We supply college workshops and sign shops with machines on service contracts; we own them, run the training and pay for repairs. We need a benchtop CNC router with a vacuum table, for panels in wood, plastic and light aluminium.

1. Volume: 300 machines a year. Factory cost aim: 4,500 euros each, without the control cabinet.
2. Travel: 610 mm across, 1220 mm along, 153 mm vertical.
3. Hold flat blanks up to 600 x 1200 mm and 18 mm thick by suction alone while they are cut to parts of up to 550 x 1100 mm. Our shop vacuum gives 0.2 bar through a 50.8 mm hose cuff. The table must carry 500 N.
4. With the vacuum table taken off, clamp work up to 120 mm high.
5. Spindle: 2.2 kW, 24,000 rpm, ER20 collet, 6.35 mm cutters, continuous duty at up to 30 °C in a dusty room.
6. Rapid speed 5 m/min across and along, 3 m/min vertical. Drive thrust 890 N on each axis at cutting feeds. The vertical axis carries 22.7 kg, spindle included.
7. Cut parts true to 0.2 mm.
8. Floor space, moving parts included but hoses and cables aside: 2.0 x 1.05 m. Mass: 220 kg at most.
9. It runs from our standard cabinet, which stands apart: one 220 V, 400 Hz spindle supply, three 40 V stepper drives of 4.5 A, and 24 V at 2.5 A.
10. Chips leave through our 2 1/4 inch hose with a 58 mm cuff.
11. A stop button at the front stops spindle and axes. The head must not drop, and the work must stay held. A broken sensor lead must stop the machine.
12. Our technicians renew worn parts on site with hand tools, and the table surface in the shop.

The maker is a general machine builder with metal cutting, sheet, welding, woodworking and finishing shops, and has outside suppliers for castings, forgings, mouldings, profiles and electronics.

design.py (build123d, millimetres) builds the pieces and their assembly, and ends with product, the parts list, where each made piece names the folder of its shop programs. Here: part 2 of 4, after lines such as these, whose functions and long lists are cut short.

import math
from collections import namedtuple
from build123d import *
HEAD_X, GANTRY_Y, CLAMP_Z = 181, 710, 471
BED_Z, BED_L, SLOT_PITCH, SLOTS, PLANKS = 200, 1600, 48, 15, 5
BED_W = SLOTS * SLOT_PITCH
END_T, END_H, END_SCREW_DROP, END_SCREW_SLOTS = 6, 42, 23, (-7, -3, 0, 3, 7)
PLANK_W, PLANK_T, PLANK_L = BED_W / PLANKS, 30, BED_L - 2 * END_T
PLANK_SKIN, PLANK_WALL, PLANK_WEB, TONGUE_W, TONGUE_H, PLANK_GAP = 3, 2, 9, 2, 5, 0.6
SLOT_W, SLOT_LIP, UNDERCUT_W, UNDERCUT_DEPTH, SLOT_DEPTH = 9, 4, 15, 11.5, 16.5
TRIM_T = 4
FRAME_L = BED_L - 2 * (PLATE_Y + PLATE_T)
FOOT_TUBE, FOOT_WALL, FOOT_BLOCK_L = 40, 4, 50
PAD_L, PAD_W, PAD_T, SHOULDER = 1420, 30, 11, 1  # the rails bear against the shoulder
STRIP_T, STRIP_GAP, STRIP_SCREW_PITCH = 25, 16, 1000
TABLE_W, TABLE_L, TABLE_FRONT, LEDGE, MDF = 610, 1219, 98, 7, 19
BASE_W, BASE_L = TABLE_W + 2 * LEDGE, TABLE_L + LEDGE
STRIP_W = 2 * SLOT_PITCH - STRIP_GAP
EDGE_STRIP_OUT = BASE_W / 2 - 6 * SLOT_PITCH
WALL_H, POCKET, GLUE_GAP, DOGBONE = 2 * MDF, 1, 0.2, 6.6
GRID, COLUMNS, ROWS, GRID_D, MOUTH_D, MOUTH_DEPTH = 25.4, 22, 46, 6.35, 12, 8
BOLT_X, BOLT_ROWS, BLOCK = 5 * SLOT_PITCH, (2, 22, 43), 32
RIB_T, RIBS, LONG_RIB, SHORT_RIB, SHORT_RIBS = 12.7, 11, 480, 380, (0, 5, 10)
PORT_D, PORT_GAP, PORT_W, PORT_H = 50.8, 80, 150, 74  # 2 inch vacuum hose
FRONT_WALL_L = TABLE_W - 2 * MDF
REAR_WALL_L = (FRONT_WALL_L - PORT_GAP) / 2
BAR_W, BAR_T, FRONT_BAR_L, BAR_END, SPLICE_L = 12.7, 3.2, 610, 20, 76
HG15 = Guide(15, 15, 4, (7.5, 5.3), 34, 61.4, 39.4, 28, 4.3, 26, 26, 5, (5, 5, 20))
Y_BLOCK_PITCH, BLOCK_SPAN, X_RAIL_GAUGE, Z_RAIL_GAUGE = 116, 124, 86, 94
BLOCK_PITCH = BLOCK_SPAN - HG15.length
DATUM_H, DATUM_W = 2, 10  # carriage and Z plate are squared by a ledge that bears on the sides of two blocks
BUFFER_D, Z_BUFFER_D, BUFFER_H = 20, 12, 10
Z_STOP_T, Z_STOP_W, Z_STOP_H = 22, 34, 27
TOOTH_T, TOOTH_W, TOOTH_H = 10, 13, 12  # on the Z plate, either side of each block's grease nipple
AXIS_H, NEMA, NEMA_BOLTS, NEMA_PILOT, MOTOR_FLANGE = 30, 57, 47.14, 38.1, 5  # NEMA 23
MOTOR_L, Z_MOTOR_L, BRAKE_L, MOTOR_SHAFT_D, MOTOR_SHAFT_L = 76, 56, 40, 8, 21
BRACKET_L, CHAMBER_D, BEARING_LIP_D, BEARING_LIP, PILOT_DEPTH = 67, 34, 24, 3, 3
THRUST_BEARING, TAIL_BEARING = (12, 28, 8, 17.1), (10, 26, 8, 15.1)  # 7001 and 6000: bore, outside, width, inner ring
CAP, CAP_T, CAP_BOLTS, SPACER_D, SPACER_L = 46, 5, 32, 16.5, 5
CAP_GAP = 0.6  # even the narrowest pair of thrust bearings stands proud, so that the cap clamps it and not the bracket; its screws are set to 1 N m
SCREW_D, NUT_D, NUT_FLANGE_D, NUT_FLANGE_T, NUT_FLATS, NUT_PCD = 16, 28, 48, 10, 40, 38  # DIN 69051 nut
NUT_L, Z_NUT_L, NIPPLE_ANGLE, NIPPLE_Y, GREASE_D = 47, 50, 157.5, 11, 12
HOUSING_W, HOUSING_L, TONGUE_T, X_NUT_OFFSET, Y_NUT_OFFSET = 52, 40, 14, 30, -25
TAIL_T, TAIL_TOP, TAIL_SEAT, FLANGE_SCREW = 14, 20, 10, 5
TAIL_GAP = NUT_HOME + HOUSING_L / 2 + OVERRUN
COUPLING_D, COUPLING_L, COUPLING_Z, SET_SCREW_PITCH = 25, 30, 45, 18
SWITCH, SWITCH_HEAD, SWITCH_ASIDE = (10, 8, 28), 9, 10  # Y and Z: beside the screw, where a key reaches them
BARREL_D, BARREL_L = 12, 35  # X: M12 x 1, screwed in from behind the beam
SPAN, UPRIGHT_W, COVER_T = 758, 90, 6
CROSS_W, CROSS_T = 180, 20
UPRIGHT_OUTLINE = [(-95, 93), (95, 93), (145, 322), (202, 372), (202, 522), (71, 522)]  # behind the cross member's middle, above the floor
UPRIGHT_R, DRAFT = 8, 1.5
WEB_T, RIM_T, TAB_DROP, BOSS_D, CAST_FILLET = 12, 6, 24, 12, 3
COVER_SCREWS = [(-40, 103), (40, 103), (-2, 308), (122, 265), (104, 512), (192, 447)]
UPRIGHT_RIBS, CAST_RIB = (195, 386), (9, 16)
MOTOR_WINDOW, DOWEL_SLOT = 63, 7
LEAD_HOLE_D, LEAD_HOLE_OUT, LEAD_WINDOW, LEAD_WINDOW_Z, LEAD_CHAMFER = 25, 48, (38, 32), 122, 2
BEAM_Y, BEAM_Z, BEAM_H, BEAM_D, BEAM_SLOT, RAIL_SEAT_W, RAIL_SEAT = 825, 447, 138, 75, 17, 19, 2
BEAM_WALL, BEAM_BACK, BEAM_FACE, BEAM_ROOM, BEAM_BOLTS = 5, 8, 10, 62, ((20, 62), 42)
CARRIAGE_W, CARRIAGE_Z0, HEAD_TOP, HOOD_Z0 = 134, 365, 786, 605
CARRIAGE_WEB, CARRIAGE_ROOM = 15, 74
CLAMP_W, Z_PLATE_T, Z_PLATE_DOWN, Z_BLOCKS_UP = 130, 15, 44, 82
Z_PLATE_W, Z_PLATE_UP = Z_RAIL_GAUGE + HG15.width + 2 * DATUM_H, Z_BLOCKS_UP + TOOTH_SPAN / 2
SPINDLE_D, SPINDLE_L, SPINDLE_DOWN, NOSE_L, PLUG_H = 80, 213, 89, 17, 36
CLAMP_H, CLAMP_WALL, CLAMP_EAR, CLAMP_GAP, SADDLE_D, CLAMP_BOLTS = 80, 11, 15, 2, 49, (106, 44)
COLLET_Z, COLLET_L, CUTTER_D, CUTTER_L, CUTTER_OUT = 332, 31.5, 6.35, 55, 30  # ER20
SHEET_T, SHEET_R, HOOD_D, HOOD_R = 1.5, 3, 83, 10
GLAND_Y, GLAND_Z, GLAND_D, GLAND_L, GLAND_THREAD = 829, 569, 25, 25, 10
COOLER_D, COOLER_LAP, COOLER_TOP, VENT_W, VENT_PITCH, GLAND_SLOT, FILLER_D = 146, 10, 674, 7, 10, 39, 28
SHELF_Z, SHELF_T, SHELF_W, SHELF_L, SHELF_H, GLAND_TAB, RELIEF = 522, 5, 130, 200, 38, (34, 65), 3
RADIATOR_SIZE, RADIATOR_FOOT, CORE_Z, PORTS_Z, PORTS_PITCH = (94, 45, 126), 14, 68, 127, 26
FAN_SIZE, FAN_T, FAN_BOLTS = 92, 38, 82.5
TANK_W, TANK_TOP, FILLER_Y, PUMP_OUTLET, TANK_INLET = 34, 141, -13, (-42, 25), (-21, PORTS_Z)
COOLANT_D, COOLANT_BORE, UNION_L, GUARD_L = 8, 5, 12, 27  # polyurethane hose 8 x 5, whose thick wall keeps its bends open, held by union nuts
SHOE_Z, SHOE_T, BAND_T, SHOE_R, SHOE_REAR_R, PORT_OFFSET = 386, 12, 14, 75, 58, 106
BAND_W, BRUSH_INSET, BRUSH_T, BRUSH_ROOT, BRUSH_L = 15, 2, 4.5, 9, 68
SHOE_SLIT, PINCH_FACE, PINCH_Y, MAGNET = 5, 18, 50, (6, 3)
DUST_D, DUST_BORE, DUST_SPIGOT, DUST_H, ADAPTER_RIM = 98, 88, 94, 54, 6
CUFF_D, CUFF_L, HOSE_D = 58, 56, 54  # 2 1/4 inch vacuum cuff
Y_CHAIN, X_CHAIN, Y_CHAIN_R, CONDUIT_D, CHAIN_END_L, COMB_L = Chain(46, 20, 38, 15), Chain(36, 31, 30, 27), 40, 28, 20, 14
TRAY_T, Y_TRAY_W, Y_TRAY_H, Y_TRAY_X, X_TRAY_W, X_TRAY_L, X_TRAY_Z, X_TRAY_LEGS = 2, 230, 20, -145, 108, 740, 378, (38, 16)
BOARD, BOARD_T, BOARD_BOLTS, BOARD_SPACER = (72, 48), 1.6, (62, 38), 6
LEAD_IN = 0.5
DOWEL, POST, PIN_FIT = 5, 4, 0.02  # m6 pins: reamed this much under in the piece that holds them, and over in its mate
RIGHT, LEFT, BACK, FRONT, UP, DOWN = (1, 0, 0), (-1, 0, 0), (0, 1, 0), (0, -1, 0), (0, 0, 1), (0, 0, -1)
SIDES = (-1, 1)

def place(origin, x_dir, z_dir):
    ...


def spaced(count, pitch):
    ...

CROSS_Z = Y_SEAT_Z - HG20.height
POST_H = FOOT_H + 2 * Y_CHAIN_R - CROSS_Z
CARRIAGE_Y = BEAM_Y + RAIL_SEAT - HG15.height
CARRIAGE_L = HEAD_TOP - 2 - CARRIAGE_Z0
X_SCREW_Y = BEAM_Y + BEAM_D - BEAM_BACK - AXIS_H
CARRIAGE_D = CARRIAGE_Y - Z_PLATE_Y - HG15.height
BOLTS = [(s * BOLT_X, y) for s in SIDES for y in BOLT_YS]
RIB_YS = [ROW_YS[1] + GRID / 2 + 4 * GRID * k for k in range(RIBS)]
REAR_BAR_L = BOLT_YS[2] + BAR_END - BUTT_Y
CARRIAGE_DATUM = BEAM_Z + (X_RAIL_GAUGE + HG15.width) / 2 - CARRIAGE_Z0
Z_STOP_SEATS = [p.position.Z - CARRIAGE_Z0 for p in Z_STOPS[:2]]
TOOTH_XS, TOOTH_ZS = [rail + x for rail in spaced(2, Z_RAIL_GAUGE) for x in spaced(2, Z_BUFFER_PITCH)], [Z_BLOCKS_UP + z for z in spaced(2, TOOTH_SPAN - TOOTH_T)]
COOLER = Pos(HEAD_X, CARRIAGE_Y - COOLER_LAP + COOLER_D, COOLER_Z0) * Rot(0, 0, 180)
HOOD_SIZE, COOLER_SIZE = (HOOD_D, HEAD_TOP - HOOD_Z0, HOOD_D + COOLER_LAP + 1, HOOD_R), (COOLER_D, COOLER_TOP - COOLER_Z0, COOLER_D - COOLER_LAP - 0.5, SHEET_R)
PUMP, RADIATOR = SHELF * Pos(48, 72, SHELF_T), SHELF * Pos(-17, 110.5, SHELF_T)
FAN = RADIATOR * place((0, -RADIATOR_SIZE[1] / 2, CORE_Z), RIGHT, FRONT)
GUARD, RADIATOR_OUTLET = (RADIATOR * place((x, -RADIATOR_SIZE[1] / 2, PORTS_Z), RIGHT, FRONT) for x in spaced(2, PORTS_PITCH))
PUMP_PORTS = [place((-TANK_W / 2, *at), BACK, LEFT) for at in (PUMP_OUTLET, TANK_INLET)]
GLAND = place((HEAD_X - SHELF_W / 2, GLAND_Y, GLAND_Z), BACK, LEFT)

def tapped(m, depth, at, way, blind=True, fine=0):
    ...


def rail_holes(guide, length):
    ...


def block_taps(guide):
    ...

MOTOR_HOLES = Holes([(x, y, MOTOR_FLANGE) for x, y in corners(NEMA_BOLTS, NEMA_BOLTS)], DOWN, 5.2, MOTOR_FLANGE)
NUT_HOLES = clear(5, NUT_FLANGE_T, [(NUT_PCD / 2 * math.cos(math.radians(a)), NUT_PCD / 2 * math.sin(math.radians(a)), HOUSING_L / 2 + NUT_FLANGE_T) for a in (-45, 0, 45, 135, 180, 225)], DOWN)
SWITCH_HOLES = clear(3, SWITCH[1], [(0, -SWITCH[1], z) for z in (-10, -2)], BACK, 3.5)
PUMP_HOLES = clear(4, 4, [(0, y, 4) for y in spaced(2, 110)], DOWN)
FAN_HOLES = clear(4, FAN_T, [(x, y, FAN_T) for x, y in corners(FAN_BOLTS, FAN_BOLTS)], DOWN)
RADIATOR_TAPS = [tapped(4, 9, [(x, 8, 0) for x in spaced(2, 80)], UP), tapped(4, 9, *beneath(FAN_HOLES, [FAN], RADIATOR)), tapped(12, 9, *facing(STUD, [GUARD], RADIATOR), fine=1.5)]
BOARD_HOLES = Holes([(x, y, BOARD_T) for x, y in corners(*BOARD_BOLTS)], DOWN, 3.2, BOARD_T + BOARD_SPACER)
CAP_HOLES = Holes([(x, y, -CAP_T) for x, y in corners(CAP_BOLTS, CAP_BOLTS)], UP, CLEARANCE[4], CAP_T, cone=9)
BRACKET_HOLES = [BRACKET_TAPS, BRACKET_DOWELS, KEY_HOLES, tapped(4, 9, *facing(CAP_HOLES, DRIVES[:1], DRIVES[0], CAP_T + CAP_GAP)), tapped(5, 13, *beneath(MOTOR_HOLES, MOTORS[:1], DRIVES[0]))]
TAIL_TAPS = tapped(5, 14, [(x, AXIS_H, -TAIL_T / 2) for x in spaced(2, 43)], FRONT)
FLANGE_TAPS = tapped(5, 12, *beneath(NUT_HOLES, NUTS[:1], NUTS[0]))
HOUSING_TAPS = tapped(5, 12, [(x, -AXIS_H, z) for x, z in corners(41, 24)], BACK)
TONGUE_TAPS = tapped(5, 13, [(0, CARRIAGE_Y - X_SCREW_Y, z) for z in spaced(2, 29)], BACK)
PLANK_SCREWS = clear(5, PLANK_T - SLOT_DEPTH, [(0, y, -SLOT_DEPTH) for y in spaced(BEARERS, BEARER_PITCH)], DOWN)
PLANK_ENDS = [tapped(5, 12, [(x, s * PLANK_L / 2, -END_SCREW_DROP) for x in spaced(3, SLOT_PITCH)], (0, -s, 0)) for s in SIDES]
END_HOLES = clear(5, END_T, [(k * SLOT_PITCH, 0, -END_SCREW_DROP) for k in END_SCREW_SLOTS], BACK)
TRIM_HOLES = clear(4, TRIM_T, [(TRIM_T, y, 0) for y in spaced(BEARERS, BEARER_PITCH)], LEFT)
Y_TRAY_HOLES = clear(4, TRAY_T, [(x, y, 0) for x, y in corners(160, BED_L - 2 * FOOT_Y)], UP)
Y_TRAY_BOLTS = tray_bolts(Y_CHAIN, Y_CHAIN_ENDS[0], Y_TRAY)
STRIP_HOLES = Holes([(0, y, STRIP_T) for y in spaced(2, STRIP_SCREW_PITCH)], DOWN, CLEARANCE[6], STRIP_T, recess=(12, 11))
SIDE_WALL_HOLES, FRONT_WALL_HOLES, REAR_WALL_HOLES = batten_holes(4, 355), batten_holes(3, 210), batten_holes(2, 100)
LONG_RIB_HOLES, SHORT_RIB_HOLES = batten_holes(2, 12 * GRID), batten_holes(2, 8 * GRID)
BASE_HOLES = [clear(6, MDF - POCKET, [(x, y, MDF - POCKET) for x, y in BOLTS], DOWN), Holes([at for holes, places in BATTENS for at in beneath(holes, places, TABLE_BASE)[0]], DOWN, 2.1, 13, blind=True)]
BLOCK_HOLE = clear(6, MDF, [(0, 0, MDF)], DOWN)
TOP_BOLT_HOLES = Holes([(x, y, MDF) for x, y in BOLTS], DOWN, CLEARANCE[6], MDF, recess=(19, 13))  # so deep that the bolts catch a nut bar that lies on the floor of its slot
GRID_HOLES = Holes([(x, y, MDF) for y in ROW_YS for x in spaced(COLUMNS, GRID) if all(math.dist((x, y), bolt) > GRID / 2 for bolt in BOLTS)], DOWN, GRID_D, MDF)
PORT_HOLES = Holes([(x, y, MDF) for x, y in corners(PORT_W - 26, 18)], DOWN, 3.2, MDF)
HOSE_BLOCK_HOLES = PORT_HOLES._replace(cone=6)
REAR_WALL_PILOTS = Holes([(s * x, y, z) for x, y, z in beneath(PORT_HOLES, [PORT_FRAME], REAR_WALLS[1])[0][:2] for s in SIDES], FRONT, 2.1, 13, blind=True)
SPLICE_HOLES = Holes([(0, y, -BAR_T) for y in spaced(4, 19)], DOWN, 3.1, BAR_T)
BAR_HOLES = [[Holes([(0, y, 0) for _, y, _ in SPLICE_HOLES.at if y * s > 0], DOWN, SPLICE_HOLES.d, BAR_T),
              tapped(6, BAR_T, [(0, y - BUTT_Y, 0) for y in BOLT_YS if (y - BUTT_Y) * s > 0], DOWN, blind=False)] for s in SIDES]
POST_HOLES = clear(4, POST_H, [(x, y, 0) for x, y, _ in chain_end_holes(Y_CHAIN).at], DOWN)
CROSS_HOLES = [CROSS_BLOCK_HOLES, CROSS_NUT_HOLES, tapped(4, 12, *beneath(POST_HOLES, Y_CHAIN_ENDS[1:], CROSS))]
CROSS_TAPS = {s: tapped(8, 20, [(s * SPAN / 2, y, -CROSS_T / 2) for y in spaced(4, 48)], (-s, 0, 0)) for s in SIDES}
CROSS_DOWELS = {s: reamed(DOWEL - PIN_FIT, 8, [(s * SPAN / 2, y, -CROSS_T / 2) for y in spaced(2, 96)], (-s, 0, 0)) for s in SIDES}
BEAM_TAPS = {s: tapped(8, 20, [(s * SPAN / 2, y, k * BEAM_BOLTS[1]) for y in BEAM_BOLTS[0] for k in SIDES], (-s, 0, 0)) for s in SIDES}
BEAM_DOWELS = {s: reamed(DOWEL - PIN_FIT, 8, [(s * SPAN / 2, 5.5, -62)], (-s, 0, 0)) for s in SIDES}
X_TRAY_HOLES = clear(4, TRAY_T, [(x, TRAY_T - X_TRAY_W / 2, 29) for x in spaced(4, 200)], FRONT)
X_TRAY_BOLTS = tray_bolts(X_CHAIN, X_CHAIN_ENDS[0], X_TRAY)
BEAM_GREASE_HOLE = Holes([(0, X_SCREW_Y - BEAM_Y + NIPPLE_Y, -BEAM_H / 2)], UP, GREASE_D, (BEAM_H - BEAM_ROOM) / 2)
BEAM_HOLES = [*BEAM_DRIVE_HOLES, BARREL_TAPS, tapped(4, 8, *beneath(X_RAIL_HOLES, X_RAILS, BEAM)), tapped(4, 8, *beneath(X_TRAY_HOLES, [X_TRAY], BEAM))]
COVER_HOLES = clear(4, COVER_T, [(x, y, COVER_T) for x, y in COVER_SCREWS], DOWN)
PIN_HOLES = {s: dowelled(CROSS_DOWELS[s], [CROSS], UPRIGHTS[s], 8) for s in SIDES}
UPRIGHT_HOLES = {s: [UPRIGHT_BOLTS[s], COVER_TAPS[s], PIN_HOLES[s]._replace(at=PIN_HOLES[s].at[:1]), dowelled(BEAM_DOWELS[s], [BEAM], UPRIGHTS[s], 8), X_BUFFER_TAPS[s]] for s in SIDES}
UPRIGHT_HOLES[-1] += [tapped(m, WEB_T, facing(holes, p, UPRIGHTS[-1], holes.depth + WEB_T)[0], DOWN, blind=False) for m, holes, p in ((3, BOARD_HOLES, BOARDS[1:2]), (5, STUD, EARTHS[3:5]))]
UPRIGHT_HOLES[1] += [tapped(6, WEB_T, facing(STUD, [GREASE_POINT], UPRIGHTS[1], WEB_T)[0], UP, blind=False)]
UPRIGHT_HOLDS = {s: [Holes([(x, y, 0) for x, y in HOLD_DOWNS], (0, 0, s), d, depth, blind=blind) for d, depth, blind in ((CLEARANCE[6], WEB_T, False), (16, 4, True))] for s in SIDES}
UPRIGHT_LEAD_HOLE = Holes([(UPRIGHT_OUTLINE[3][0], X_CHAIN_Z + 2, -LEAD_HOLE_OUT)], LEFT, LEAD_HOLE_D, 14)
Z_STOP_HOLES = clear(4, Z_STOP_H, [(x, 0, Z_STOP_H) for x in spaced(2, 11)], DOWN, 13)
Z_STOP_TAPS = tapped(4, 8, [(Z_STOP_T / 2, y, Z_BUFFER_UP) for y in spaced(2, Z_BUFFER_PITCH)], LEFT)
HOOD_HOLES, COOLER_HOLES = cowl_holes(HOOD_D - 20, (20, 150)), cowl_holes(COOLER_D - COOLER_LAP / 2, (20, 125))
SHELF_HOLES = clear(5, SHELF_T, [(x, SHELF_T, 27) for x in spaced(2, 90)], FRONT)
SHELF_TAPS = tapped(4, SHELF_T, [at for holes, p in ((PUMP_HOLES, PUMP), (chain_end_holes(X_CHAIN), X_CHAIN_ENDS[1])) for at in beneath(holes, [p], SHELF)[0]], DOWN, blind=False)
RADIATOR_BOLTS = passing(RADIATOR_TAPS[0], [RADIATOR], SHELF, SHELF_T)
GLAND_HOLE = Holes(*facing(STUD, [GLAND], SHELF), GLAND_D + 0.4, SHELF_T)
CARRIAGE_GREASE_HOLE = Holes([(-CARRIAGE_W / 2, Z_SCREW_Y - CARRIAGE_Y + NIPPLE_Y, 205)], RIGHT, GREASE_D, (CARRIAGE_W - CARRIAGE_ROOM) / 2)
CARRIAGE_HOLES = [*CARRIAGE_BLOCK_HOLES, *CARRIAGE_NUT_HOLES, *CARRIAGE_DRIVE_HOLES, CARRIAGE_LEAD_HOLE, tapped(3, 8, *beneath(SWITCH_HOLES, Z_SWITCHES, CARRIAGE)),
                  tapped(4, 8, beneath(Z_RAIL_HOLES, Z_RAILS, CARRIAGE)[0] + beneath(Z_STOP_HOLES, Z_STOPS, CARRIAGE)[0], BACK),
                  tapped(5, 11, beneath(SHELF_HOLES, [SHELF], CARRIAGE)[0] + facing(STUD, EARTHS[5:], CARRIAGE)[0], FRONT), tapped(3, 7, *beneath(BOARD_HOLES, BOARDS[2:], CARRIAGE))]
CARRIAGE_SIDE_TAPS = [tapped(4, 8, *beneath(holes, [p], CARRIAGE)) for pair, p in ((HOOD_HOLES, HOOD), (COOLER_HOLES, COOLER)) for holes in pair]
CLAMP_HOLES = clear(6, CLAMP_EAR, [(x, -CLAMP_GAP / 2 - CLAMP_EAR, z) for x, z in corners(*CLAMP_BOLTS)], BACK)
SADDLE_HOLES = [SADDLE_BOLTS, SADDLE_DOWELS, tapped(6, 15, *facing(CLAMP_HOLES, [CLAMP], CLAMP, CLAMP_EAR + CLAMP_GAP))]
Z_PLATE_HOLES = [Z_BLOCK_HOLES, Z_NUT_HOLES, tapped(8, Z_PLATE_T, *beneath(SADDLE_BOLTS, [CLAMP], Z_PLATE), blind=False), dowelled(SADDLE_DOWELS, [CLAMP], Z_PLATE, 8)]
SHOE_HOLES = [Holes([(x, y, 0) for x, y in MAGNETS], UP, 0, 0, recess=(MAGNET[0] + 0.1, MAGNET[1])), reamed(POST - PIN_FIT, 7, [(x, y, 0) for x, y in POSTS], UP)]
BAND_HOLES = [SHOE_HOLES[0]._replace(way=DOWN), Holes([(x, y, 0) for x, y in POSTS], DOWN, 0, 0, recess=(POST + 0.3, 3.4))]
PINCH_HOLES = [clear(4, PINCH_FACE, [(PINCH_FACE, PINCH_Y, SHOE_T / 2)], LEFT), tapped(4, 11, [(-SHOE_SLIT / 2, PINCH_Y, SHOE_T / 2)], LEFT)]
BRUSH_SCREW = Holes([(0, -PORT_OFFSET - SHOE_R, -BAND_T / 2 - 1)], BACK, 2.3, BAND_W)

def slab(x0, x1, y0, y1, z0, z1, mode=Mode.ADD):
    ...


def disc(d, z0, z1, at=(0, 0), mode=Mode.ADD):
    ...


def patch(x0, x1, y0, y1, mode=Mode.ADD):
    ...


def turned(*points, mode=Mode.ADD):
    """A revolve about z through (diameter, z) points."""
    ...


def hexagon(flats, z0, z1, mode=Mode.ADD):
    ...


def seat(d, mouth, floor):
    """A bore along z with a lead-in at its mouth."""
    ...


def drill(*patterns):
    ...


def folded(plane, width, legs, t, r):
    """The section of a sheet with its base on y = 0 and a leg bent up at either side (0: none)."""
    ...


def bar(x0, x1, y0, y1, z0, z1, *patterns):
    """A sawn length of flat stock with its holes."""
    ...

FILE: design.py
def plank_section():
    """Three T-slots on webs in a hollow deck; a tongue at one edge and its groove at the other."""
    half, mid = (PLANK_W - PLANK_GAP) / 2, -PLANK_T / 2
    with BuildSketch() as cells:
        patch(-half + PLANK_WALL + TONGUE_W + 0.3, half - PLANK_WALL, PLANK_WALL - PLANK_T, -PLANK_SKIN)
        for x in spaced(3, SLOT_PITCH):
            for width, depth in ((UNDERCUT_W + 2 * PLANK_WALL, UNDERCUT_DEPTH + PLANK_WALL), (SLOT_W + 2 * PLANK_WALL, SLOT_DEPTH + PLANK_WALL), (PLANK_WEB, PLANK_T)):
                patch(x - width / 2, x + width / 2, -depth, 0, Mode.SUBTRACT)
    with BuildSketch() as section:
        patch(-half, half, -PLANK_T, 0)
        chamfer(section.vertices(), 0.5)
        patch(half, half + TONGUE_W, mid - TONGUE_H / 2, mid + TONGUE_H / 2)
        patch(-half, -half + TONGUE_W + 0.3, mid - TONGUE_H / 2 - 0.2, mid + TONGUE_H / 2 + 0.2, Mode.SUBTRACT)
        add(cells.sketch, mode=Mode.SUBTRACT)
        for x in spaced(3, SLOT_PITCH):
            patch(x - SLOT_W / 2, x + SLOT_W / 2, -SLOT_DEPTH, 0, Mode.SUBTRACT)
            patch(x - UNDERCUT_W / 2, x + UNDERCUT_W / 2, -UNDERCUT_DEPTH, -SLOT_LIP, Mode.SUBTRACT)
    return section.sketch


def make_bed_plank():
    with BuildPart() as plank:
        extrude(Plane.XZ * plank_section(), PLANK_L / 2, both=True)
        drill(PLANK_SCREWS, *PLANK_ENDS)
    return plank.part


def make_end_strip():
    with BuildPart() as strip:
        with BuildSketch(Plane.XZ):
            patch(-BED_W / 2, BED_W / 2, -END_H, 0)
            with GridLocations(SLOT_PITCH, 0, SLOTS, 1):
                RectangleRounded(UNDERCUT_W, 2 * (SLOT_DEPTH - 2), 6, mode=Mode.SUBTRACT)
        extrude(amount=-END_T)
        drill(END_HOLES)
    return strip.part


def make_side_trim():
    return bar(0, TRIM_T, -PLANK_L / 2, PLANK_L / 2, -9, 9, TRIM_HOLES)


def make_y_tray():
    """The Y chain and its leads lie in this tray, whose flat ends are screwed under the foot tubes"""
    flat = Y_TRAY_W / 2 - TRAY_T - SHEET_R - 3
    with BuildPart() as tray:
        extrude(folded(Plane.XZ, Y_TRAY_W, (Y_TRAY_H, Y_TRAY_H), TRAY_T, SHEET_R), FRAME_L / 2 - FOOT_TUBE - 5, both=True)
        slab(-flat, flat, 8 - FRAME_L / 2, FRAME_L / 2 - 8, 0, TRAY_T)
        drill(Y_TRAY_HOLES, Y_TRAY_BOLTS)
    return tray.part


# ---------------------------------------------------------------- spoil strips and vacuum table


def make_spoil_strip():
    return bar(-STRIP_W / 2, STRIP_W / 2, -BASE_L / 2, BASE_L / 2, 0, STRIP_T, STRIP_HOLES)


def make_edge_strip():
    return bar(-STRIP_W / 2, EDGE_STRIP_OUT, -BASE_L / 2, BASE_L / 2, 0, STRIP_T, STRIP_HOLES)


def make_table_base():
    """A shallow rebate locates the walls, and pockets with relieved corners the ribs and blocks."""
    pockets = [((0, y), SHORT_RIB if k in SHORT_RIBS else LONG_RIB, RIB_T) for k, y in enumerate(RIB_YS)] + [(at, BLOCK, BLOCK) for at in BOLTS]
    with BuildPart() as base:
        slab(-BASE_W / 2, BASE_W / 2, TABLE_L / 2 - BASE_L, TABLE_L / 2, 0, MDF - POCKET)
        with BuildSketch(Plane.XY.offset(MDF - POCKET)):
            Rectangle(FRONT_WALL_L - GLUE_GAP, TABLE_L - 2 * MDF - GLUE_GAP)
            for at, width, height in pockets:
                with Locations(at):
                    Rectangle(width + GLUE_GAP, height + GLUE_GAP, mode=Mode.SUBTRACT)
                    with GridLocations(width - 4, height - 4, 2, 2):
                        Circle(DOGBONE / 2, mode=Mode.SUBTRACT)
        extrude(amount=POCKET)
        drill(*BASE_HOLES)
    return base.part


def batten(length, thickness, *patterns):
    return bar(-length / 2, length / 2, -thickness / 2, thickness / 2, 0, WALL_H, *patterns)


def make_side_wall():
    return batten(TABLE_L, MDF, SIDE_WALL_HOLES)


def make_front_wall():
    return batten(FRONT_WALL_L, MDF, FRONT_WALL_HOLES)


def make_rear_wall():
    return batten(REAR_WALL_L, MDF, REAR_WALL_HOLES, REAR_WALL_PILOTS)


def make_long_rib():
    return batten(LONG_RIB, RIB_T, LONG_RIB_HOLES)


def make_short_rib():
    return batten(SHORT_RIB, RIB_T, SHORT_RIB_HOLES)


def make_bolt_block():
    return bar(-BLOCK / 2, BLOCK / 2, -BLOCK / 2, BLOCK / 2, 0, MDF, BLOCK_HOLE)


def make_table_top():
    """Its holes are wide at the surface, where they hold the work, and narrow below, where they throttle the air."""
    throats, mouths = (Face(Wire.make_rect(TABLE_W, TABLE_L), [Wire.make_circle(d / 2, Plane((x, y, 0))) for x, y, _ in GRID_HOLES.at]) for d in (GRID_D, MOUTH_D))
    with BuildPart() as top:
        extrude(throats, MDF - MOUTH_DEPTH, dir=UP)
        extrude(Pos(0, 0, MDF - MOUTH_DEPTH) * mouths, MOUTH_DEPTH, dir=UP)
        drill(TOP_BOLT_HOLES)
    return top.part


def make_port_frame():
    """The hose block's inner layer widens the rear gap to the hose's full bore"""
    with BuildPart() as frame:
        with BuildSketch():
            Rectangle(PORT_W, PORT_H)
            RectangleRounded(PORT_GAP, PORT_D - 4, 6, mode=Mode.SUBTRACT)
        extrude(amount=MDF)
        drill(PORT_HOLES)
    return frame.part


def make_hose_block():
    with BuildPart() as block:
        slab(-PORT_W / 2, PORT_W / 2, -PORT_H / 2, PORT_H / 2, 0, MDF)
        seat(PORT_D, MDF, 0)
        drill(HOSE_BLOCK_HOLES)
    return block.part


def make_front_nut_bar():
    return bar(-BAR_W / 2, BAR_W / 2, -FRONT_BAR_L, 0, -BAR_T, 0, *BAR_HOLES[0])


def make_rear_nut_bar():
    return bar(-BAR_W / 2, BAR_W / 2, 0, REAR_BAR_L, -BAR_T, 0, *BAR_HOLES[1])


def make_splice():
    return bar(-BAR_W / 2, BAR_W / 2, -SPLICE_L / 2, SPLICE_L / 2, -2 * BAR_T, -BAR_T, SPLICE_HOLES)


# ---------------------------------------------------------------- drive set


def make_drive_bracket():
    """Holds the thrust bearings and the motor in line; two holes let a key reach the coupling's set screws."""
    with BuildPart() as bracket:
        slab(-NEMA / 2, NEMA / 2, -NEMA / 2, AXIS_H, CAP_GAP, BRACKET_L)
        chamfer(bracket.edges().filter_by(Axis.Z), 1)
        disc(BEARING_LIP_D, 0, BRACKET_L, mode=Mode.SUBTRACT)
        seat(THRUST_BEARING[1], CAP_GAP, 2 * THRUST_BEARING[2])
        disc(CHAMBER_D, 2 * THRUST_BEARING[2] + BEARING_LIP, BRACKET_L, mode=Mode.SUBTRACT)
        seat(NEMA_PILOT + 0.1, BRACKET_L, BRACKET_L - PILOT_DEPTH)
        drill(*BRACKET_HOLES)
    return bracket.part


def make_bearing_cap():
    with BuildPart() as cap:
        with BuildSketch():
            RectangleRounded(CAP, CAP, 5)
            Circle(BEARING_LIP_D / 2, mode=Mode.SUBTRACT)
        extrude(amount=-CAP_T)
        drill(CAP_HOLES)
    return cap.part


def make_bearing_spacer():
    return make_sleeve(THRUST_BEARING[0] + 0.2, SPACER_D, SPACER_L)


def make_tail_block():
    """The tail bearing has 2 mm to float as the screw warms."""
    with BuildPart() as block:
        slab(-NEMA / 2, NEMA / 2, -TAIL_TOP, AXIS_H, -TAIL_T, 0)
        chamfer(block.edges().filter_by(Axis.Z).group_by(Axis.Y)[0], 10)
        disc(TAIL_BEARING[1] - 4, -TAIL_T, 0, mode=Mode.SUBTRACT)
        seat(TAIL_BEARING[1], 0, -TAIL_SEAT)
        drill(TAIL_TAPS)
    return block.part


def make_nut_housing():
    with BuildPart() as housing:
        slab(-HOUSING_W / 2, HOUSING_W / 2, -AXIS_H, NUT_FLATS / 2, -HOUSING_L / 2, HOUSING_L / 2)
        chamfer(housing.edges().filter_by(Axis.Z).group_by(Axis.Y)[-1], 7)
        seat(NUT_D + 0.1, HOUSING_L / 2, -HOUSING_L / 2)
        drill(FLANGE_TAPS, HOUSING_TAPS)
    return housing.part


def make_x_nut_housing():
    """Its tongue reaches through the beam's slot to the carriage."""
    with BuildPart() as housing:
        with BuildSketch() as outline:
            Rectangle(HOUSING_W, NUT_FLATS)
            chamfer(outline.vertices(), 7)
            patch(-TONGUE_T / 2, TONGUE_T / 2, CARRIAGE_Y - X_SCREW_Y, 0)
            fillet(outline.vertices().sort_by_distance((0, -NUT_FLATS / 2, 0))[:2], 7.5)
        extrude(amount=HOUSING_L / 2, both=True)
        seat(NUT_D + 0.1, HOUSING_L / 2, -HOUSING_L / 2)
        drill(FLANGE_TAPS, TONGUE_TAPS)
    return housing.part


# ---------------------------------------------------------------- gantry


def make_cross_member():
    return bar(-SPAN / 2, SPAN / 2, -CROSS_W / 2, CROSS_W / 2, -CROSS_T, 0, *CROSS_HOLES, *CROSS_TAPS.values(), *CROSS_DOWELS.values())


def make_chain_post():
    """Lifts the Y chain's moving end to the height of its loop"""
    return bar(-CHAIN_END_L / 2, CHAIN_END_L / 2, -Y_CHAIN.width / 2 - 12, Y_CHAIN.width / 2 + 12, -POST_H, 0, POST_HOLES)


def upright_outline(inset=0, radius=UPRIGHT_R):
    with BuildSketch() as outline:
        Polygon(*UPRIGHT_OUTLINE, align=None)
        if inset:
            offset(amount=-inset, kind=Kind.INTERSECTION)
        fillet(outline.vertices(), radius)
    return outline.sketch


def drafted(sketch, z0, z1):
    """An extrusion that narrows upward by the casting's draft; it has the sketch's size at z = 0."""
    with BuildPart() as prism:
        extrude(Plane.XY.offset(z0) * sketch, z1 - z0, dir=UP)
        draft(prism.faces().sort_by(Axis.Z)[1:-1], Plane.XY, DRAFT)
    return prism.part


def upright_casting(side, stock=0):
    """A leaning, ribbed box that opens outward, with a tab down to the cross member. stock: what is milled off its two faces."""
    with BuildPart() as room:
        with BuildSketch(Plane.XY.offset(WEB_T)) as mouth:
            add(upright_outline(RIM_T + UPRIGHT_W * math.tan(math.radians(DRAFT))))
            with Locations(*COVER_SCREWS):
                Circle(BOSS_D / 2, mode=Mode.SUBTRACT)
            fillet([v for v in mouth.vertices() if any(math.dist((v.X, v.Y), at) < BOSS_D for at in COVER_SCREWS)], UPRIGHT_R)
        extrude(amount=UPRIGHT_W)
        draft(room.faces().sort_by(Axis.Z)[1:-1], Plane.XY.offset(UPRIGHT_W), -DRAFT)
        fillet(room.edges().group_by(Axis.Z)[0], CAST_FILLET)
        with BuildSketch(Plane.YZ) as ribs:
            patch(0, 2 * BEAM_Z, 0, WEB_T - 0.1)
            with Locations(*[(y, WEB_T + CAST_RIB[1] / 2 - 1) for y in UPRIGHT_RIBS]):
                Trapezoid(CAST_RIB[0], CAST_RIB[1] + 2, 86)
            fillet(ribs.vertices().sort_by(Axis.X)[2:-2], CAST_FILLET)
        extrude(amount=250, both=True, mode=Mode.SUBTRACT)
    with BuildSketch() as tab:
        with Locations((0, CROSS_Z - TAB_DROP)):
            RectangleRounded(CROSS_W - 10, 66, UPRIGHT_R, align=(Align.CENTER, Align.MIN))
    with BuildSketch(Plane.YZ) as cove:
        foot, blend = UPRIGHT_OUTLINE[0][1], 2 * CAST_FILLET
        patch(foot - blend + 1, foot + 2, WEB_T - 1, WEB_T + blend)
        with Locations((foot - blend + 0.5, WEB_T + blend - 0.1)):
            Circle(blend, mode=Mode.SUBTRACT)
    with BuildPart() as casting:
        add(drafted(upright_outline(), -stock, UPRIGHT_W + stock))
        add(drafted(tab.sketch, -stock, WEB_T))
        extrude(cove.sketch, CROSS_W / 2 - 7, both=True)
        add(room.part, mode=Mode.SUBTRACT)
        if side < 0:
            mirror(about=Plane.XY, mode=Mode.REPLACE)
    return casting.part


def pin_slot(side):
    with BuildSketch() as slot:
        with Locations(PIN_HOLES[side].at[1]):
            SlotOverall(DOWEL_SLOT, DOWEL + PIN_FIT)
    return slot.sketch


def make_right_upright():
    with BuildPart() as upright:
        add(upright_casting(1))
        extrude(pin_slot(1), PIN_HOLES[1].depth, dir=UP, mode=Mode.SUBTRACT)
        drill(*UPRIGHT_HOLES[1], *UPRIGHT_HOLDS[1])
    return upright.part


def make_left_upright():
    """Also houses the X motor, a junction board and the leads to the head"""
    with BuildPart() as upright:
        add(upright_casting(-1))
        with BuildSketch():
            with Locations((X_SCREW_Y - GANTRY_Y, BEAM_Z)):
                RectangleRounded(MOTOR_WINDOW + 2, MOTOR_WINDOW, 5.5)
            with Locations((0, LEAD_WINDOW_Z)):
                RectangleRounded(*LEAD_WINDOW, 5.5)
        extrude(amount=-WEB_T - CAST_FILLET, mode=Mode.SUBTRACT)
        chamfer(upright.faces().sort_by(Axis.Z)[-1].inner_wires().sort_by(Axis.Y)[0].edges(), LEAD_CHAMFER)
        extrude(pin_slot(-1), PIN_HOLES[-1].depth, dir=DOWN, mode=Mode.SUBTRACT)
        drill(*UPRIGHT_HOLES[-1], *UPRIGHT_HOLDS[-1], UPRIGHT_LEAD_HOLE)
    return upright.part


def make_side_cover():
    with BuildPart() as cover:
        extrude(upright_outline(1), COVER_T, dir=UP)
        drill(COVER_HOLES)
    return cover.part


def beam_section():
    """Two hollow cells behind the rails, and between them the screw's room, open to the front by a slot."""
    with BuildSketch() as cells:
        patch(BEAM_FACE, BEAM_D - BEAM_WALL, BEAM_ROOM / 2 + BEAM_WALL, BEAM_H / 2 - BEAM_WALL)
        patch(0, BEAM_BOLTS[0][0] + 7, 0, BEAM_BOLTS[1] + 7, Mode.SUBTRACT)
        patch(BEAM_BOLTS[0][1] - 7, BEAM_D, 0, BEAM_BOLTS[1] + 7, Mode.SUBTRACT)
        fillet(cells.vertices(), 4)
        mirror(about=Plane.XZ)
    with BuildSketch() as section:
        RectangleRounded(BEAM_D, BEAM_H, 3, align=(Align.MIN, Align.CENTER))
        patch(BEAM_WALL, BEAM_D - BEAM_BACK, -BEAM_ROOM / 2, BEAM_ROOM / 2, Mode.SUBTRACT)
        patch(0, BEAM_WALL, -BEAM_SLOT / 2, BEAM_SLOT / 2, Mode.SUBTRACT)
        fillet([v for v in section.vertices() if abs(v.Y) <= BEAM_ROOM / 2], 1)
        add(cells.sketch, mode=Mode.SUBTRACT)
    return section.sketch


def make_beam():
    inner = (X_RAIL_GAUGE - HG15.rail_w) / 2
    with BuildPart() as beam:
        extrude(Plane.YZ * beam_section(), SPAN / 2, both=True)
        for s in SIDES:
            slab(-SPAN / 2, SPAN / 2, 0, RAIL_SEAT, s * inner, s * (inner + RAIL_SEAT_W), Mode.SUBTRACT)
        drill(*BEAM_HOLES, BEAM_GREASE_HOLE, *BEAM_TAPS.values(), *BEAM_DOWELS.values())
    return beam.part


def make_x_tray():
    with BuildPart() as tray:
        extrude(folded(Plane.YZ, X_TRAY_W, X_TRAY_LEGS, TRAY_T, SHEET_R), X_TRAY_L / 2, both=True)
        drill(X_TRAY_HOLES, X_TRAY_BOLTS)
    return tray.part


# ---------------------------------------------------------------- head


def carriage_section(stock=0):
    """stock: what is milled off the Z drive's seat."""
    with BuildSketch() as section:
        patch(-CARRIAGE_W / 2, CARRIAGE_W / 2, -CARRIAGE_D - SHOULDER, DATUM_H)
        patch(-CARRIAGE_ROOM / 2, CARRIAGE_ROOM / 2, -CARRIAGE_D - SHOULDER, -CARRIAGE_WEB, Mode.SUBTRACT)
        fillet([v for v in section.vertices() if -CARRIAGE_D < v.Y < -1], 2)
        chamfer(section.vertices().group_by(Axis.Y)[-1], 1 + DATUM_H)
        patch(-NEMA / 2, NEMA / 2, -CARRIAGE_WEB - stock, 0)
    return section.sketch


def make_carriage():
    """A channel: the X blocks bolt to its back under a ledge, the Z rails to its ribs, and the Z drive lies between them."""
    with BuildPart() as carriage:
        extrude(carriage_section(), CARRIAGE_L)
        for z0, z1 in ((0, CARRIAGE_DATUM), (CARRIAGE_DATUM + DATUM_W, CARRIAGE_L)):
            slab(-CARRIAGE_W / 2, CARRIAGE_W / 2, 0, DATUM_H, z0, z1, Mode.SUBTRACT)
        for s in SIDES:
            slab(s * (Z_RAIL_GAUGE - HG15.rail_w) / 2, s * CARRIAGE_W / 2, -CARRIAGE_D - SHOULDER, -CARRIAGE_D, 0, CARRIAGE_L, Mode.SUBTRACT)
        for z in Z_STOP_SEATS:
            slab(-CARRIAGE_W / 2, CARRIAGE_W / 2, -CARRIAGE_D - SHOULDER, -CARRIAGE_D, z - Z_STOP_T / 2 - 1, z + Z_STOP_T / 2 + 1, Mode.SUBTRACT)
        drill(*CARRIAGE_HOLES, *CARRIAGE_SIDE_TAPS, CARRIAGE_GREASE_HOLE)
    return carriage.part


def make_z_stop():
    """Holds two buffers square to the Z plate's teeth"""
    return bar(-Z_STOP_T / 2, Z_STOP_T / 2, -Z_STOP_W / 2, Z_STOP_W / 2, 0, Z_STOP_H, Z_STOP_HOLES, Z_STOP_TAPS)


def make_z_plate():
    """On its back, eight teeth meet the buffers and a ledge bears on the right pair of blocks"""
    with BuildPart() as plate:
        slab(-Z_PLATE_W / 2, Z_PLATE_W / 2, -Z_PLATE_T, 0, -Z_PLATE_DOWN, Z_PLATE_UP)
        fillet(plate.edges().filter_by(Axis.Y).group_by(Axis.Z)[0], 4)
        with Locations(*[(x, TOOTH_H / 2, z) for x in TOOTH_XS for z in TOOTH_ZS]):
            Box(TOOTH_W, TOOTH_H, TOOTH_T)
        slab(Z_PLATE_W / 2 - DATUM_H, Z_PLATE_W / 2, 0, DATUM_H, *[Z_BLOCKS_UP + z for z in spaced(2, BLOCK_PITCH + HG15.body)])
        drill(*Z_PLATE_HOLES)
    return plate.part


def saddle_section(stock=0):
    with BuildSketch() as section:
        patch(-CLAMP_W / 2, CLAMP_W / 2, CLAMP_GAP / 2, SADDLE_D + stock)
        chamfer(section.vertices().group_by(Axis.Y)[0], 1)
        chamfer(section.vertices().group_by(Axis.Y)[-1], 1 + stock)
        Circle(SPINDLE_D / 2 - stock, mode=Mode.SUBTRACT)
    return section.sketch


def make_spindle_saddle():
    with BuildPart() as saddle:
        extrude(saddle_section(), CLAMP_H / 2, both=True)
        drill(*SADDLE_HOLES)
    return saddle.part


def cap_section(stock=0):
    ear, flank, front = -CLAMP_GAP / 2 - CLAMP_EAR, SPINDLE_D / 2 + 6, -SPINDLE_D / 2 - CLAMP_WALL
    with BuildSketch() as section:
        patch(-flank, flank, front, ear)
        fillet(section.vertices().group_by(Axis.Y)[0], 30)
        patch(-CLAMP_W / 2, CLAMP_W / 2, ear, -CLAMP_GAP / 2)
        Circle(SPINDLE_D / 2 - stock, mode=Mode.SUBTRACT)
    return section.sketch


def make_clamp_cap():
    """Stands 2 mm off the saddle, so that its four screws squeeze the spindle."""
    with BuildPart() as cap:
        extrude(cap_section(), CLAMP_H / 2, both=True)
        drill(CLAMP_HOLES)
    return cap.part


def cowl(depth, height, top, brow):
    """A face with two sides and a top folded back from it. brow: the inside radius of the top's bend."""
    half = CARRIAGE_W / 2
    with BuildSketch(Plane.YZ) as side:
        patch(SHEET_R + SHEET_T + 2, depth, 0, height)
        fillet(side.vertices().sort_by_distance((0, height, 0))[0], brow - 2)
    with BuildPart() as shell:
        extrude(folded(Plane.XY, CARRIAGE_W + 2 * SHEET_T, (depth, depth), SHEET_T, SHEET_R), height - brow - SHEET_T - 2, dir=UP)
        extrude(folded(Plane((0, 0, height / 2), x_dir=UP, z_dir=LEFT), height, (0, top), SHEET_T, brow), half - SHEET_R - 2, both=True)
        slab(0.4 - half, half - 0.4, brow + SHEET_T + 2, top, height - SHEET_T, height)
        for s in SIDES:
            extrude(Pos(s * half, 0, 0) * side.sketch, SHEET_T, dir=(s, 0, 0))
    return shell.part

def make_hood():
    with BuildPart() as hood:
        add(cowl(*HOOD_SIZE))
        drill(*HOOD_HOLES)
    return hood.part


# The cover's slots, each by its middle and length: air comes in at sides and top, ahead of the fan, and leaves at the back
CORE_AT, GLAND_AT, FILLER_AT = ((COOLER.inverse() * p).position for p in (FAN, GLAND, PUMP * Pos(0, FILLER_Y, 0)))
OUTLETS = [(CORE_AT.X, CORE_AT.Z + z, 80) for z in spaced(9, VENT_PITCH)]
SIDE_INLETS = {-1: [(94, 75 + z, 70) for z in spaced(11, VENT_PITCH)], 1: [(GLAND_AT.Y, 100 + z, 38) for z in spaced(6, VENT_PITCH)]}  # the long ones also show the tank's level
TOP_INLETS = [(CORE_AT.X, GLAND_AT.Y + y, 80) for y in spaced(4, VENT_PITCH)]
COOLER_NOTCH = (CORE_AT.X - 20, CORE_AT.X + 20, 13)  # the leads' way in


def vents(slots):
    with Locations(*[(u, v) for u, v, _ in slots]):
        SlotOverall(slots[0][2], VENT_W)


def make_cooler_cover():
    """Lifts off alone: the filler cap passes its top, and the gland and the leads stand in notches that are open below."""
    with BuildPart() as cover:
        add(cowl(*COOLER_SIZE))
        with BuildSketch(Plane.XZ):
            vents(OUTLETS)
            patch(COOLER_NOTCH[0], COOLER_NOTCH[1], 0, COOLER_NOTCH[2])
        extrude(amount=-SHEET_T, mode=Mode.SUBTRACT)
        for s in SIDES:
            with BuildSketch(Plane.YZ.offset(s * CARRIAGE_W / 2)):
                vents(SIDE_INLETS[s])
                if s * GLAND_AT.X > 0:
                    with Locations((GLAND_AT.Y, 0)):
                        SlotCenterToCenter(2 * GLAND_AT.Z, GLAND_SLOT, rotation=90)
            extrude(amount=s * SHEET_T, mode=Mode.SUBTRACT)
        with BuildSketch(Plane.XY.offset(COOLER_SIZE[1])):
            vents(TOP_INLETS)
            with Locations((FILLER_AT.X, FILLER_AT.Y)):
                Circle(FILLER_D / 2)
        extrude(amount=-SHEET_T, mode=Mode.SUBTRACT)
        drill(*COOLER_HOLES)
    return cover.part


def make_cooler_shelf():
    """A flange for the carriage, and at the left a tab for the conduit's gland."""
    width, height = GLAND_TAB
    middle = GLAND_Y - CARRIAGE_Y
    with BuildPart() as shelf:
        extrude(folded(Plane.YZ.shift_origin((0, SHELF_L / 2, 0)), SHELF_L, (SHELF_H, 0), SHELF_T, SHELF_T), SHELF_W / 2, both=True)
        slab(-SHELF_W / 2, 2 * SHELF_T + 1 - SHELF_W / 2, middle - width / 2 - RELIEF, middle + width / 2 + RELIEF, 0, SHELF_T, Mode.SUBTRACT)
        extrude(folded(Plane.XZ.offset(-middle), SHELF_W, (height, 0), SHELF_T, SHELF_T), width / 2, both=True)
        drill(SHELF_HOLES, SHELF_TAPS, RADIATOR_BOLTS, GLAND_HOLE)
    return shelf.part


def make_junction_board():
    return bar(-BOARD[0] / 2, BOARD[0] / 2, -BOARD[1] / 2, BOARD[1] / 2, 0, BOARD_T, BOARD_HOLES)


# ---------------------------------------------------------------- dust shoe


def shoe_outline(inset=0):
    """An egg: the large arc round the dust port, the small one round the spindle."""
    lean = math.asin((SHOE_R - SHOE_REAR_R) / PORT_OFFSET)
    rear, front = SHOE_REAR_R - inset, SHOE_R - inset
    a, b = (rear * math.cos(lean), rear * math.sin(lean)), (front * math.cos(lean), front * math.sin(lean) - PORT_OFFSET)
    with BuildSketch() as outline:
        with BuildLine():
            ThreePointArc(a, (0, rear), (-a[0], a[1]))
            Line((-a[0], a[1]), (-b[0], b[1]))
            ThreePointArc((-b[0], b[1]), (0, -PORT_OFFSET - front), b)
            Line(b, a)
        make_face()
    return outline.sketch


def shoe_ring(inset, width):
    with BuildSketch() as ring:
        add(shoe_outline(inset))
        add(shoe_outline(inset + width), mode=Mode.SUBTRACT)
    return ring.sketch


def make_shoe_plate():
    """Slit at the back, where a pinch screw draws it tight on the spindle."""
    with BuildPart() as plate:
        with BuildSketch():
            add(shoe_outline())
            Circle(SPINDLE_D / 2, mode=Mode.SUBTRACT)
            patch(-SHOE_SLIT / 2, SHOE_SLIT / 2, 0, SHOE_R, Mode.SUBTRACT)
            with Locations((PINCH_FACE, PINCH_Y - 6)):
                RectangleRounded(40, 40, 2.2, align=Align.MIN, mode=Mode.SUBTRACT)
            with Locations((0, -PORT_OFFSET)):
                Circle(DUST_SPIGOT / 2, mode=Mode.SUBTRACT)
        extrude(amount=SHOE_T)
        drill(*SHOE_HOLES, *PINCH_HOLES)
    return plate.part


def make_brush_frame():
    """Hangs under the shoe plate on four magnets and two posts."""
    with BuildPart() as frame:
        extrude(shoe_ring(0, BAND_W), BAND_T, dir=DOWN)
        extrude(Plane.XY.offset(-BAND_T) * shoe_ring(BRUSH_INSET, BRUSH_T), BRUSH_ROOT, dir=UP, mode=Mode.SUBTRACT)
        drill(*BAND_HOLES, BRUSH_SCREW)
    return frame.part


def make_dust_port():
    spigot = DUST_SPIGOT - GLUE_GAP
    with BuildPart() as port:
        turned((DUST_BORE, -SHOE_T), (spigot - 2 * LEAD_IN, -SHOE_T), (spigot, LEAD_IN - SHOE_T), (spigot, 0), (DUST_D, 0), (DUST_D, DUST_H), (DUST_BORE, DUST_H))
    return port.part


def make_hose_adapter():
    with BuildPart() as adapter:
        disc(DUST_D, 0, ADAPTER_RIM)
        disc(DUST_BORE - GLUE_GAP, ADAPTER_RIM - MDF, 0)
        disc(CUFF_D, ADAPTER_RIM - MDF, ADAPTER_RIM, mode=Mode.SUBTRACT)
    return adapter.part


# ---------------------------------------------------------------- bought units


def rail_section(guide, play=0):
    with BuildSketch(Plane.YZ) as section:
        patch(-guide.rail_w / 2 - play, guide.rail_w / 2 + play, 0, guide.rail_h + play)
        chamfer(section.vertices().group_by(Axis.Y)[-1], 1.2)
        with Locations(*[(s * guide.rail_w / 2, guide.rail_h - 7) for s in SIDES]):
            RegularPolygon(2.2 - play, 6, major_radius=False, rotation=30, mode=Mode.SUBTRACT)
    return section.sketch


def make_rail(guide, length):
    with BuildPart() as rail:
        extrude(rail_section(guide), length / 2, both=True)
        drill(rail_holes(guide, length))
    return rail.part


def make_guide_block(guide):
    """A steel body between two ball-return caps with wipers; the outer cap has the grease nipple."""
    d, length, height = guide.nipple
    with BuildPart() as block:
        slab(-guide.length / 2, guide.length / 2, 0.5 - guide.width / 2, guide.width / 2 - 0.5, guide.gap, guide.height - 1)
        chamfer(block.edges().filter_by(Axis.X).group_by(Axis.Z)[-1], 2)
        slab(-guide.body / 2, guide.body / 2, -guide.width / 2, guide.width / 2, guide.gap, guide.height)
        with Locations(place((guide.length / 2, 0, height), BACK, RIGHT)):
            disc(d, 0, length)
        extrude(rail_section(guide, 0.04), guide.length, both=True, mode=Mode.SUBTRACT)
        drill(block_taps(guide))
    return block.part


def make_ball_screw(travel):
    """Rolled screw with ground ends: a clip groove at the tail; journal, M12 x 1 and a flat at the motor. Without its ball track"""
    tail, small, large = -TAIL_GAP - travel, TAIL_BEARING[0], THRUST_BEARING[0]
    groove, step, end = tail - TAIL_BEARING[2], COUPLING_Z - COUPLING_L / 2 - 1, COUPLING_Z - 2
    with BuildPart() as screw:
        turned((0, groove - 4), (small - 1, groove - 4), (small, groove - 3.5), (small, groove - 1.05), (8, groove - 1.05), (8, groove), (small, groove), (small, tail),
               (SCREW_D - 2, tail), (SCREW_D, tail + 1), (SCREW_D, 0), (large, 0), (large, step - 0.5), (large - 1, step), (small, step), (small, end - 0.5), (small - 1, end), (0, end))
        slab(-small, small, -small, 0.5 - small / 2, step + 2, end, Mode.SUBTRACT)
    return screw.part


def make_ball_nut(length):
    with BuildPart() as nut:
        disc(NUT_FLANGE_D, HOUSING_L / 2, HOUSING_L / 2 + NUT_FLANGE_T)
        slab(-NUT_FLANGE_D, NUT_FLANGE_D, -NUT_FLATS / 2, NUT_FLATS / 2, 0, HOUSING_L, Mode.INTERSECT)
        disc(NUT_D, HOUSING_L / 2 + NUT_FLANGE_T - length, HOUSING_L / 2)
        with Locations(Pos(0, 0, (HOUSING_L + NUT_FLANGE_T) / 2) * Rot(0, 0, NIPPLE_ANGLE) * Rot(0, 90, 0)):
            disc(5, 0, NUT_FLANGE_D / 2 + 5)  # grease nipple
        disc(SCREW_D + 0.1, -HOUSING_L, HOUSING_L, mode=Mode.SUBTRACT)
        drill(NUT_HOLES)
    return nut.part


def make_motor(length, brake=0):
    """NEMA 23 stepper with a keyed socket on its side."""
    with BuildPart() as motor:
        with BuildSketch():
            RectangleRounded(NEMA, NEMA, 4)
        extrude(amount=length)
        with BuildSketch(Plane.XY.offset(MOTOR_FLANGE)):
            with GridLocations(NEMA, NEMA, 2, 2):
                RectangleRounded(21, 21, 5)
        extrude(amount=length, mode=Mode.SUBTRACT)
        disc(NEMA_PILOT, -1.6, 0)
        slab(-NEMA / 2 - 2.5, -NEMA / 2 + 2, 8, 18, length - 16, length - 4)
        if brake:
            disc(NEMA - 3, length, length + brake)
            slab(NEMA / 2 - 4, NEMA / 2 + 3, -5, 5, length + 8, length + 18)
        disc(MOTOR_SHAFT_D + 0.1, -2, length - 3, mode=Mode.SUBTRACT)
        disc(35.4, 9.9, length - 11.9, mode=Mode.SUBTRACT)
        drill(MOTOR_HOLES)
    return motor.part


def make_motor_rotor(length):
    with BuildPart() as rotor:
        disc(MOTOR_SHAFT_D, -MOTOR_SHAFT_L, length - 4)
        disc(35, 10, length - 12)
        slab(-4, 4, -5, 0.5 - MOTOR_SHAFT_D / 2, -MOTOR_SHAFT_L, -6, Mode.SUBTRACT)
    return rotor.part


COUPLING_TAPS = tapped(4, 9.5, [(0, -COUPLING_D / 2, z) for z in spaced(2, SET_SCREW_PITCH)], BACK, blind=False)


def make_coupling():
    with BuildPart() as coupling:
        disc(COUPLING_D - 3, -3, 3)
        for s, bore in zip(SIDES, (TAIL_BEARING[0], MOTOR_SHAFT_D)):
            disc(COUPLING_D, s * 3, s * COUPLING_L / 2)
            disc(bore + 0.02, 0, s * COUPLING_L / 2, mode=Mode.SUBTRACT)
        drill(COUPLING_TAPS)
    return coupling.part


def make_sleeve(bore, outside, length):
    with BuildPart() as sleeve:
        disc(outside, 0, length)
        disc(bore, 0, length, mode=Mode.SUBTRACT)
    return sleeve.part


def make_inner_ring(bore, outside, width, between):
    return make_sleeve(bore, between, width)


def make_outer_ring(bore, outside, width, between):
    return make_sleeve(between + 0.1, outside, width)


def make_e_clip():
    with BuildPart() as clip:
        add(make_sleeve(8, 16, 1))
        slab(0, 9, -3.4, 3.4, 0, 1, Mode.SUBTRACT)
    return clip.part


def make_switch():
    return bar(-SWITCH[0] / 2, SWITCH[0] / 2, -SWITCH[1], 0, -SWITCH[2] / 2, SWITCH[2] / 2, SWITCH_HOLES)


def make_barrel_switch():
    """Its face stands as far into the beam as a flat switch is high."""
    with BuildPart() as switch:
        disc(BARREL_D, -BEAM_BACK - SWITCH[1], BARREL_L - BEAM_BACK - SWITCH[1])
    return switch.part


def make_buffer(d, stud):
    with BuildPart() as buffer:
        disc(d, 0, BUFFER_H)
        disc(stud, -6, 0)
    return buffer.part


def make_grease_nipple():
    with BuildPart() as nipple:
        disc(6, -WEB_T, 0)
        hexagon(8, 0, 4)
        turned((0, 4), (4.8, 4), (4.8, 7), (6.5, 8.5), (6.5, 10), (3, 12), (0, 12))
    return nipple.part


def make_foot():
    with BuildPart() as foot:
        turned((0, 0), (50, 0), (50, 5), (40, 8), (0, 8))
        hexagon(17, 8, 12)
        disc(12, 12, 70)
    return foot.part


WATER_PORTS = [Pos(s * 13, -26, SPINDLE_L + 10) for s in SIDES]


def hose_unions(*places):
    """Each a spigot inside a union nut, which takes the end of a hose."""
    with Locations(*places):
        disc(COOLANT_D + 5, 0, UNION_L)
        disc(COOLANT_D, UNION_L / 2, UNION_L, mode=Mode.SUBTRACT)
        disc(COOLANT_BORE, UNION_L / 2, UNION_L)


def make_spindle():
    """Water jacket, nose cap, and on top the power plug and two hose unions."""
    with BuildPart() as spindle:
        turned((0, -NOSE_L), (50, -NOSE_L), (56, 3 - NOSE_L), (56, 0), (SPINDLE_D - 2, 0), (SPINDLE_D, 1), (SPINDLE_D, SPINDLE_L - 22), (SPINDLE_D - 2, SPINDLE_L - 21),
               (SPINDLE_D, SPINDLE_L - 20), (SPINDLE_D, SPINDLE_L - 3), (SPINDLE_D - 6, SPINDLE_L), (22, SPINDLE_L), (22, SPINDLE_L + 10), (28, SPINDLE_L + 10),
               (28, SPINDLE_L + 24), (23, SPINDLE_L + 26), (23, SPINDLE_L + PLUG_H), (0, SPINDLE_L + PLUG_H))
        with Locations(*WATER_PORTS):
            disc(10, -10, 0)
        hose_unions(*WATER_PORTS)
        disc(25.1, -NOSE_L, SPINDLE_L - 25, mode=Mode.SUBTRACT)
        disc(40.6, 39.9, 150.1, mode=Mode.SUBTRACT)
    return spindle.part


def collet_cone(z):
    """Diameter of the ER20 taper, 8 degrees a side, above the collet's face."""
    return 20 - 2 * (z - 7) * math.tan(math.radians(8))


def make_spindle_rotor():
    body = CLAMP_Z - SPINDLE_DOWN - COLLET_Z
    with BuildPart() as rotor:
        disc(25, 7, body + SPINDLE_L - 26)
        disc(40, body + 40, body + 150)
        turned((0, 7), (collet_cone(7), 7), (collet_cone(36), 36), (0, 36), mode=Mode.SUBTRACT)
        for s in SIDES:
            slab(s * 10.5, s * 14, -9, 9, 23, 31, Mode.SUBTRACT)  # spanner flats
    return rotor.part


def make_collet():
    with BuildPart() as collet:
        turned((CUTTER_D, 0), (15, 0), (15, 3), (20, 3), (collet_cone(7), 7), (collet_cone(COLLET_L), COLLET_L), (CUTTER_D, COLLET_L))
        for start, z in ((0, COLLET_L / 2 - 4), (45, COLLET_L / 2 + 4)):
            with Locations((0, 0, z)), PolarLocations(7, 4, start):
                Box(10, 0.5, COLLET_L, mode=Mode.SUBTRACT)
    return collet.part


def make_collet_nut():
    with BuildPart() as nut:
        hexagon(30, 0, 9)
        disc(34, 9, 19)
        turned((0, 0), (15.2, 0), (15.2, 3), (21, 3), (21, 5), (25, 5), (25, 19), (0, 19), mode=Mode.SUBTRACT)
    return nut.part


def make_cutter():
    with BuildPart() as cutter:
        disc(CUTTER_D, -CUTTER_OUT, CUTTER_L - CUTTER_OUT)
        for s in SIDES:
            slab(0, s * CUTTER_D, s * 0.8, s * CUTTER_D, -CUTTER_OUT, -7, Mode.SUBTRACT)  # two straight flutes
    return cutter.part


def make_pump():
    """A pump under its translucent tank. The return dips under the level, so that air gathers at the cap and no hose drains when it is off."""
    with BuildPart() as pump:
        slab(-TANK_W / 2, TANK_W / 2, -60, 60, 0, 4)
        slab(-TANK_W / 2, TANK_W / 2, -49, 49, 4, 40)
        slab(-TANK_W / 2, TANK_W / 2, -31, 49, 40, TANK_TOP)
        disc(20, TANK_TOP, TANK_TOP + 8, (0, FILLER_Y))
        disc(FILLER_D - 2, TANK_TOP + 8, TANK_TOP + 18, (0, FILLER_Y))
        hose_unions(*PUMP_PORTS)
        drill(PUMP_HOLES)
    return pump.part


def make_radiator():
    """Stands on two feet, between which the leads pass. Tubes and fins as plain slots"""
    width, depth, height = RADIATOR_SIZE
    with BuildPart() as radiator:
        slab(-width / 2, width / 2, -depth / 2, depth / 2, 0, RADIATOR_FOOT + height)
        with BuildSketch(Plane.XZ):
            patch(RADIATOR_FOOT - width / 2, width / 2 - RADIATOR_FOOT, 0, RADIATOR_FOOT)
            with Locations((0, CORE_Z)), GridLocations(7, 0, 11, 1):
                Rectangle(5, FAN_SIZE - 4)
        extrude(amount=depth / 2, both=True, mode=Mode.SUBTRACT)
        hose_unions(RADIATOR.inverse() * RADIATOR_OUTLET)
        drill(*RADIATOR_TAPS)
    return radiator.part


def make_coolant_guard():
    with BuildPart() as guard:
        disc(RADIATOR_TAPS[2].d, -7, 0)
        hexagon(19, 0, GUARD_L)
        hose_unions(Pos(0, 0, GUARD_L))
    return guard.part


def make_fan():
    """Frame and impeller in one"""
    with BuildPart() as fan:
        with BuildSketch():
            RectangleRounded(FAN_SIZE, FAN_SIZE, 4)
            Circle(FAN_SIZE / 2 - 2, mode=Mode.SUBTRACT)
            Circle(19)
        extrude(amount=FAN_T)
        for turn in (0, 90):
            Box(FAN_SIZE - 2, 4, 3, rotation=(0, 0, turn), align=(Align.CENTER, Align.CENTER, Align.MIN))
        with Locations((0, 0, FAN_T / 2 + 2)), PolarLocations(29, 7):
            Box(25, 24, 1.2, rotation=(40, 0, 0))
        drill(FAN_HOLES)
    return fan.part


def make_socket(pins, earth=False):
    with BuildPart() as socket:
        disc(16, -12, 0)
        hexagon(20, 0, 3)
        disc(16, 3, 13)
        disc(13, 5, 13, mode=Mode.SUBTRACT)
        slab(-1, 1, 5, 7, 5, 13)  # key
        with PolarLocations(3.5, pins, 90 + 180 / pins):
            disc(1.5, 5, 11)
        if earth:
            disc(1.5, 5, 13)  # makes first and breaks last
    return socket.part


def make_stop_button():
    with BuildPart() as button:
        turned((0, -45), (20, -45), (20, -16), (22, -16), (22, 0), (30, 0), (30, 9), (20, 9), (20, 16), (40, 16), (40, 23), (30, 28), (0, 29))
    return button.part


def make_edge_trim():
    left, right, top = COOLER_NOTCH
    with BuildPart() as trim:
        slab(left - 3, right + 3, -1, SHEET_T + 1, 0, top + 3)
        slab(left - 3, right + 3, 0, SHEET_T, 0, top + 3, Mode.SUBTRACT)
        slab(left, right, 0, SHEET_T, 0, top)
        slab(left + 1, right - 1, -1, SHEET_T + 1, 0, top - 1, Mode.SUBTRACT)
    return trim.part


def make_cable_clip():
    with BuildPart() as clip:
        slab(-6.5, 6.5, -6.5, 6.5, 0, 1.5)
        slab(-3, 3, -5.5, 5.5, 0, 8)
        slab(-3, 3, -4, 4, 1.5, 6.5, Mode.SUBTRACT)
        slab(-3, 3, 0, 5.5, 1.5, 3.5, Mode.SUBTRACT)
    return clip.part
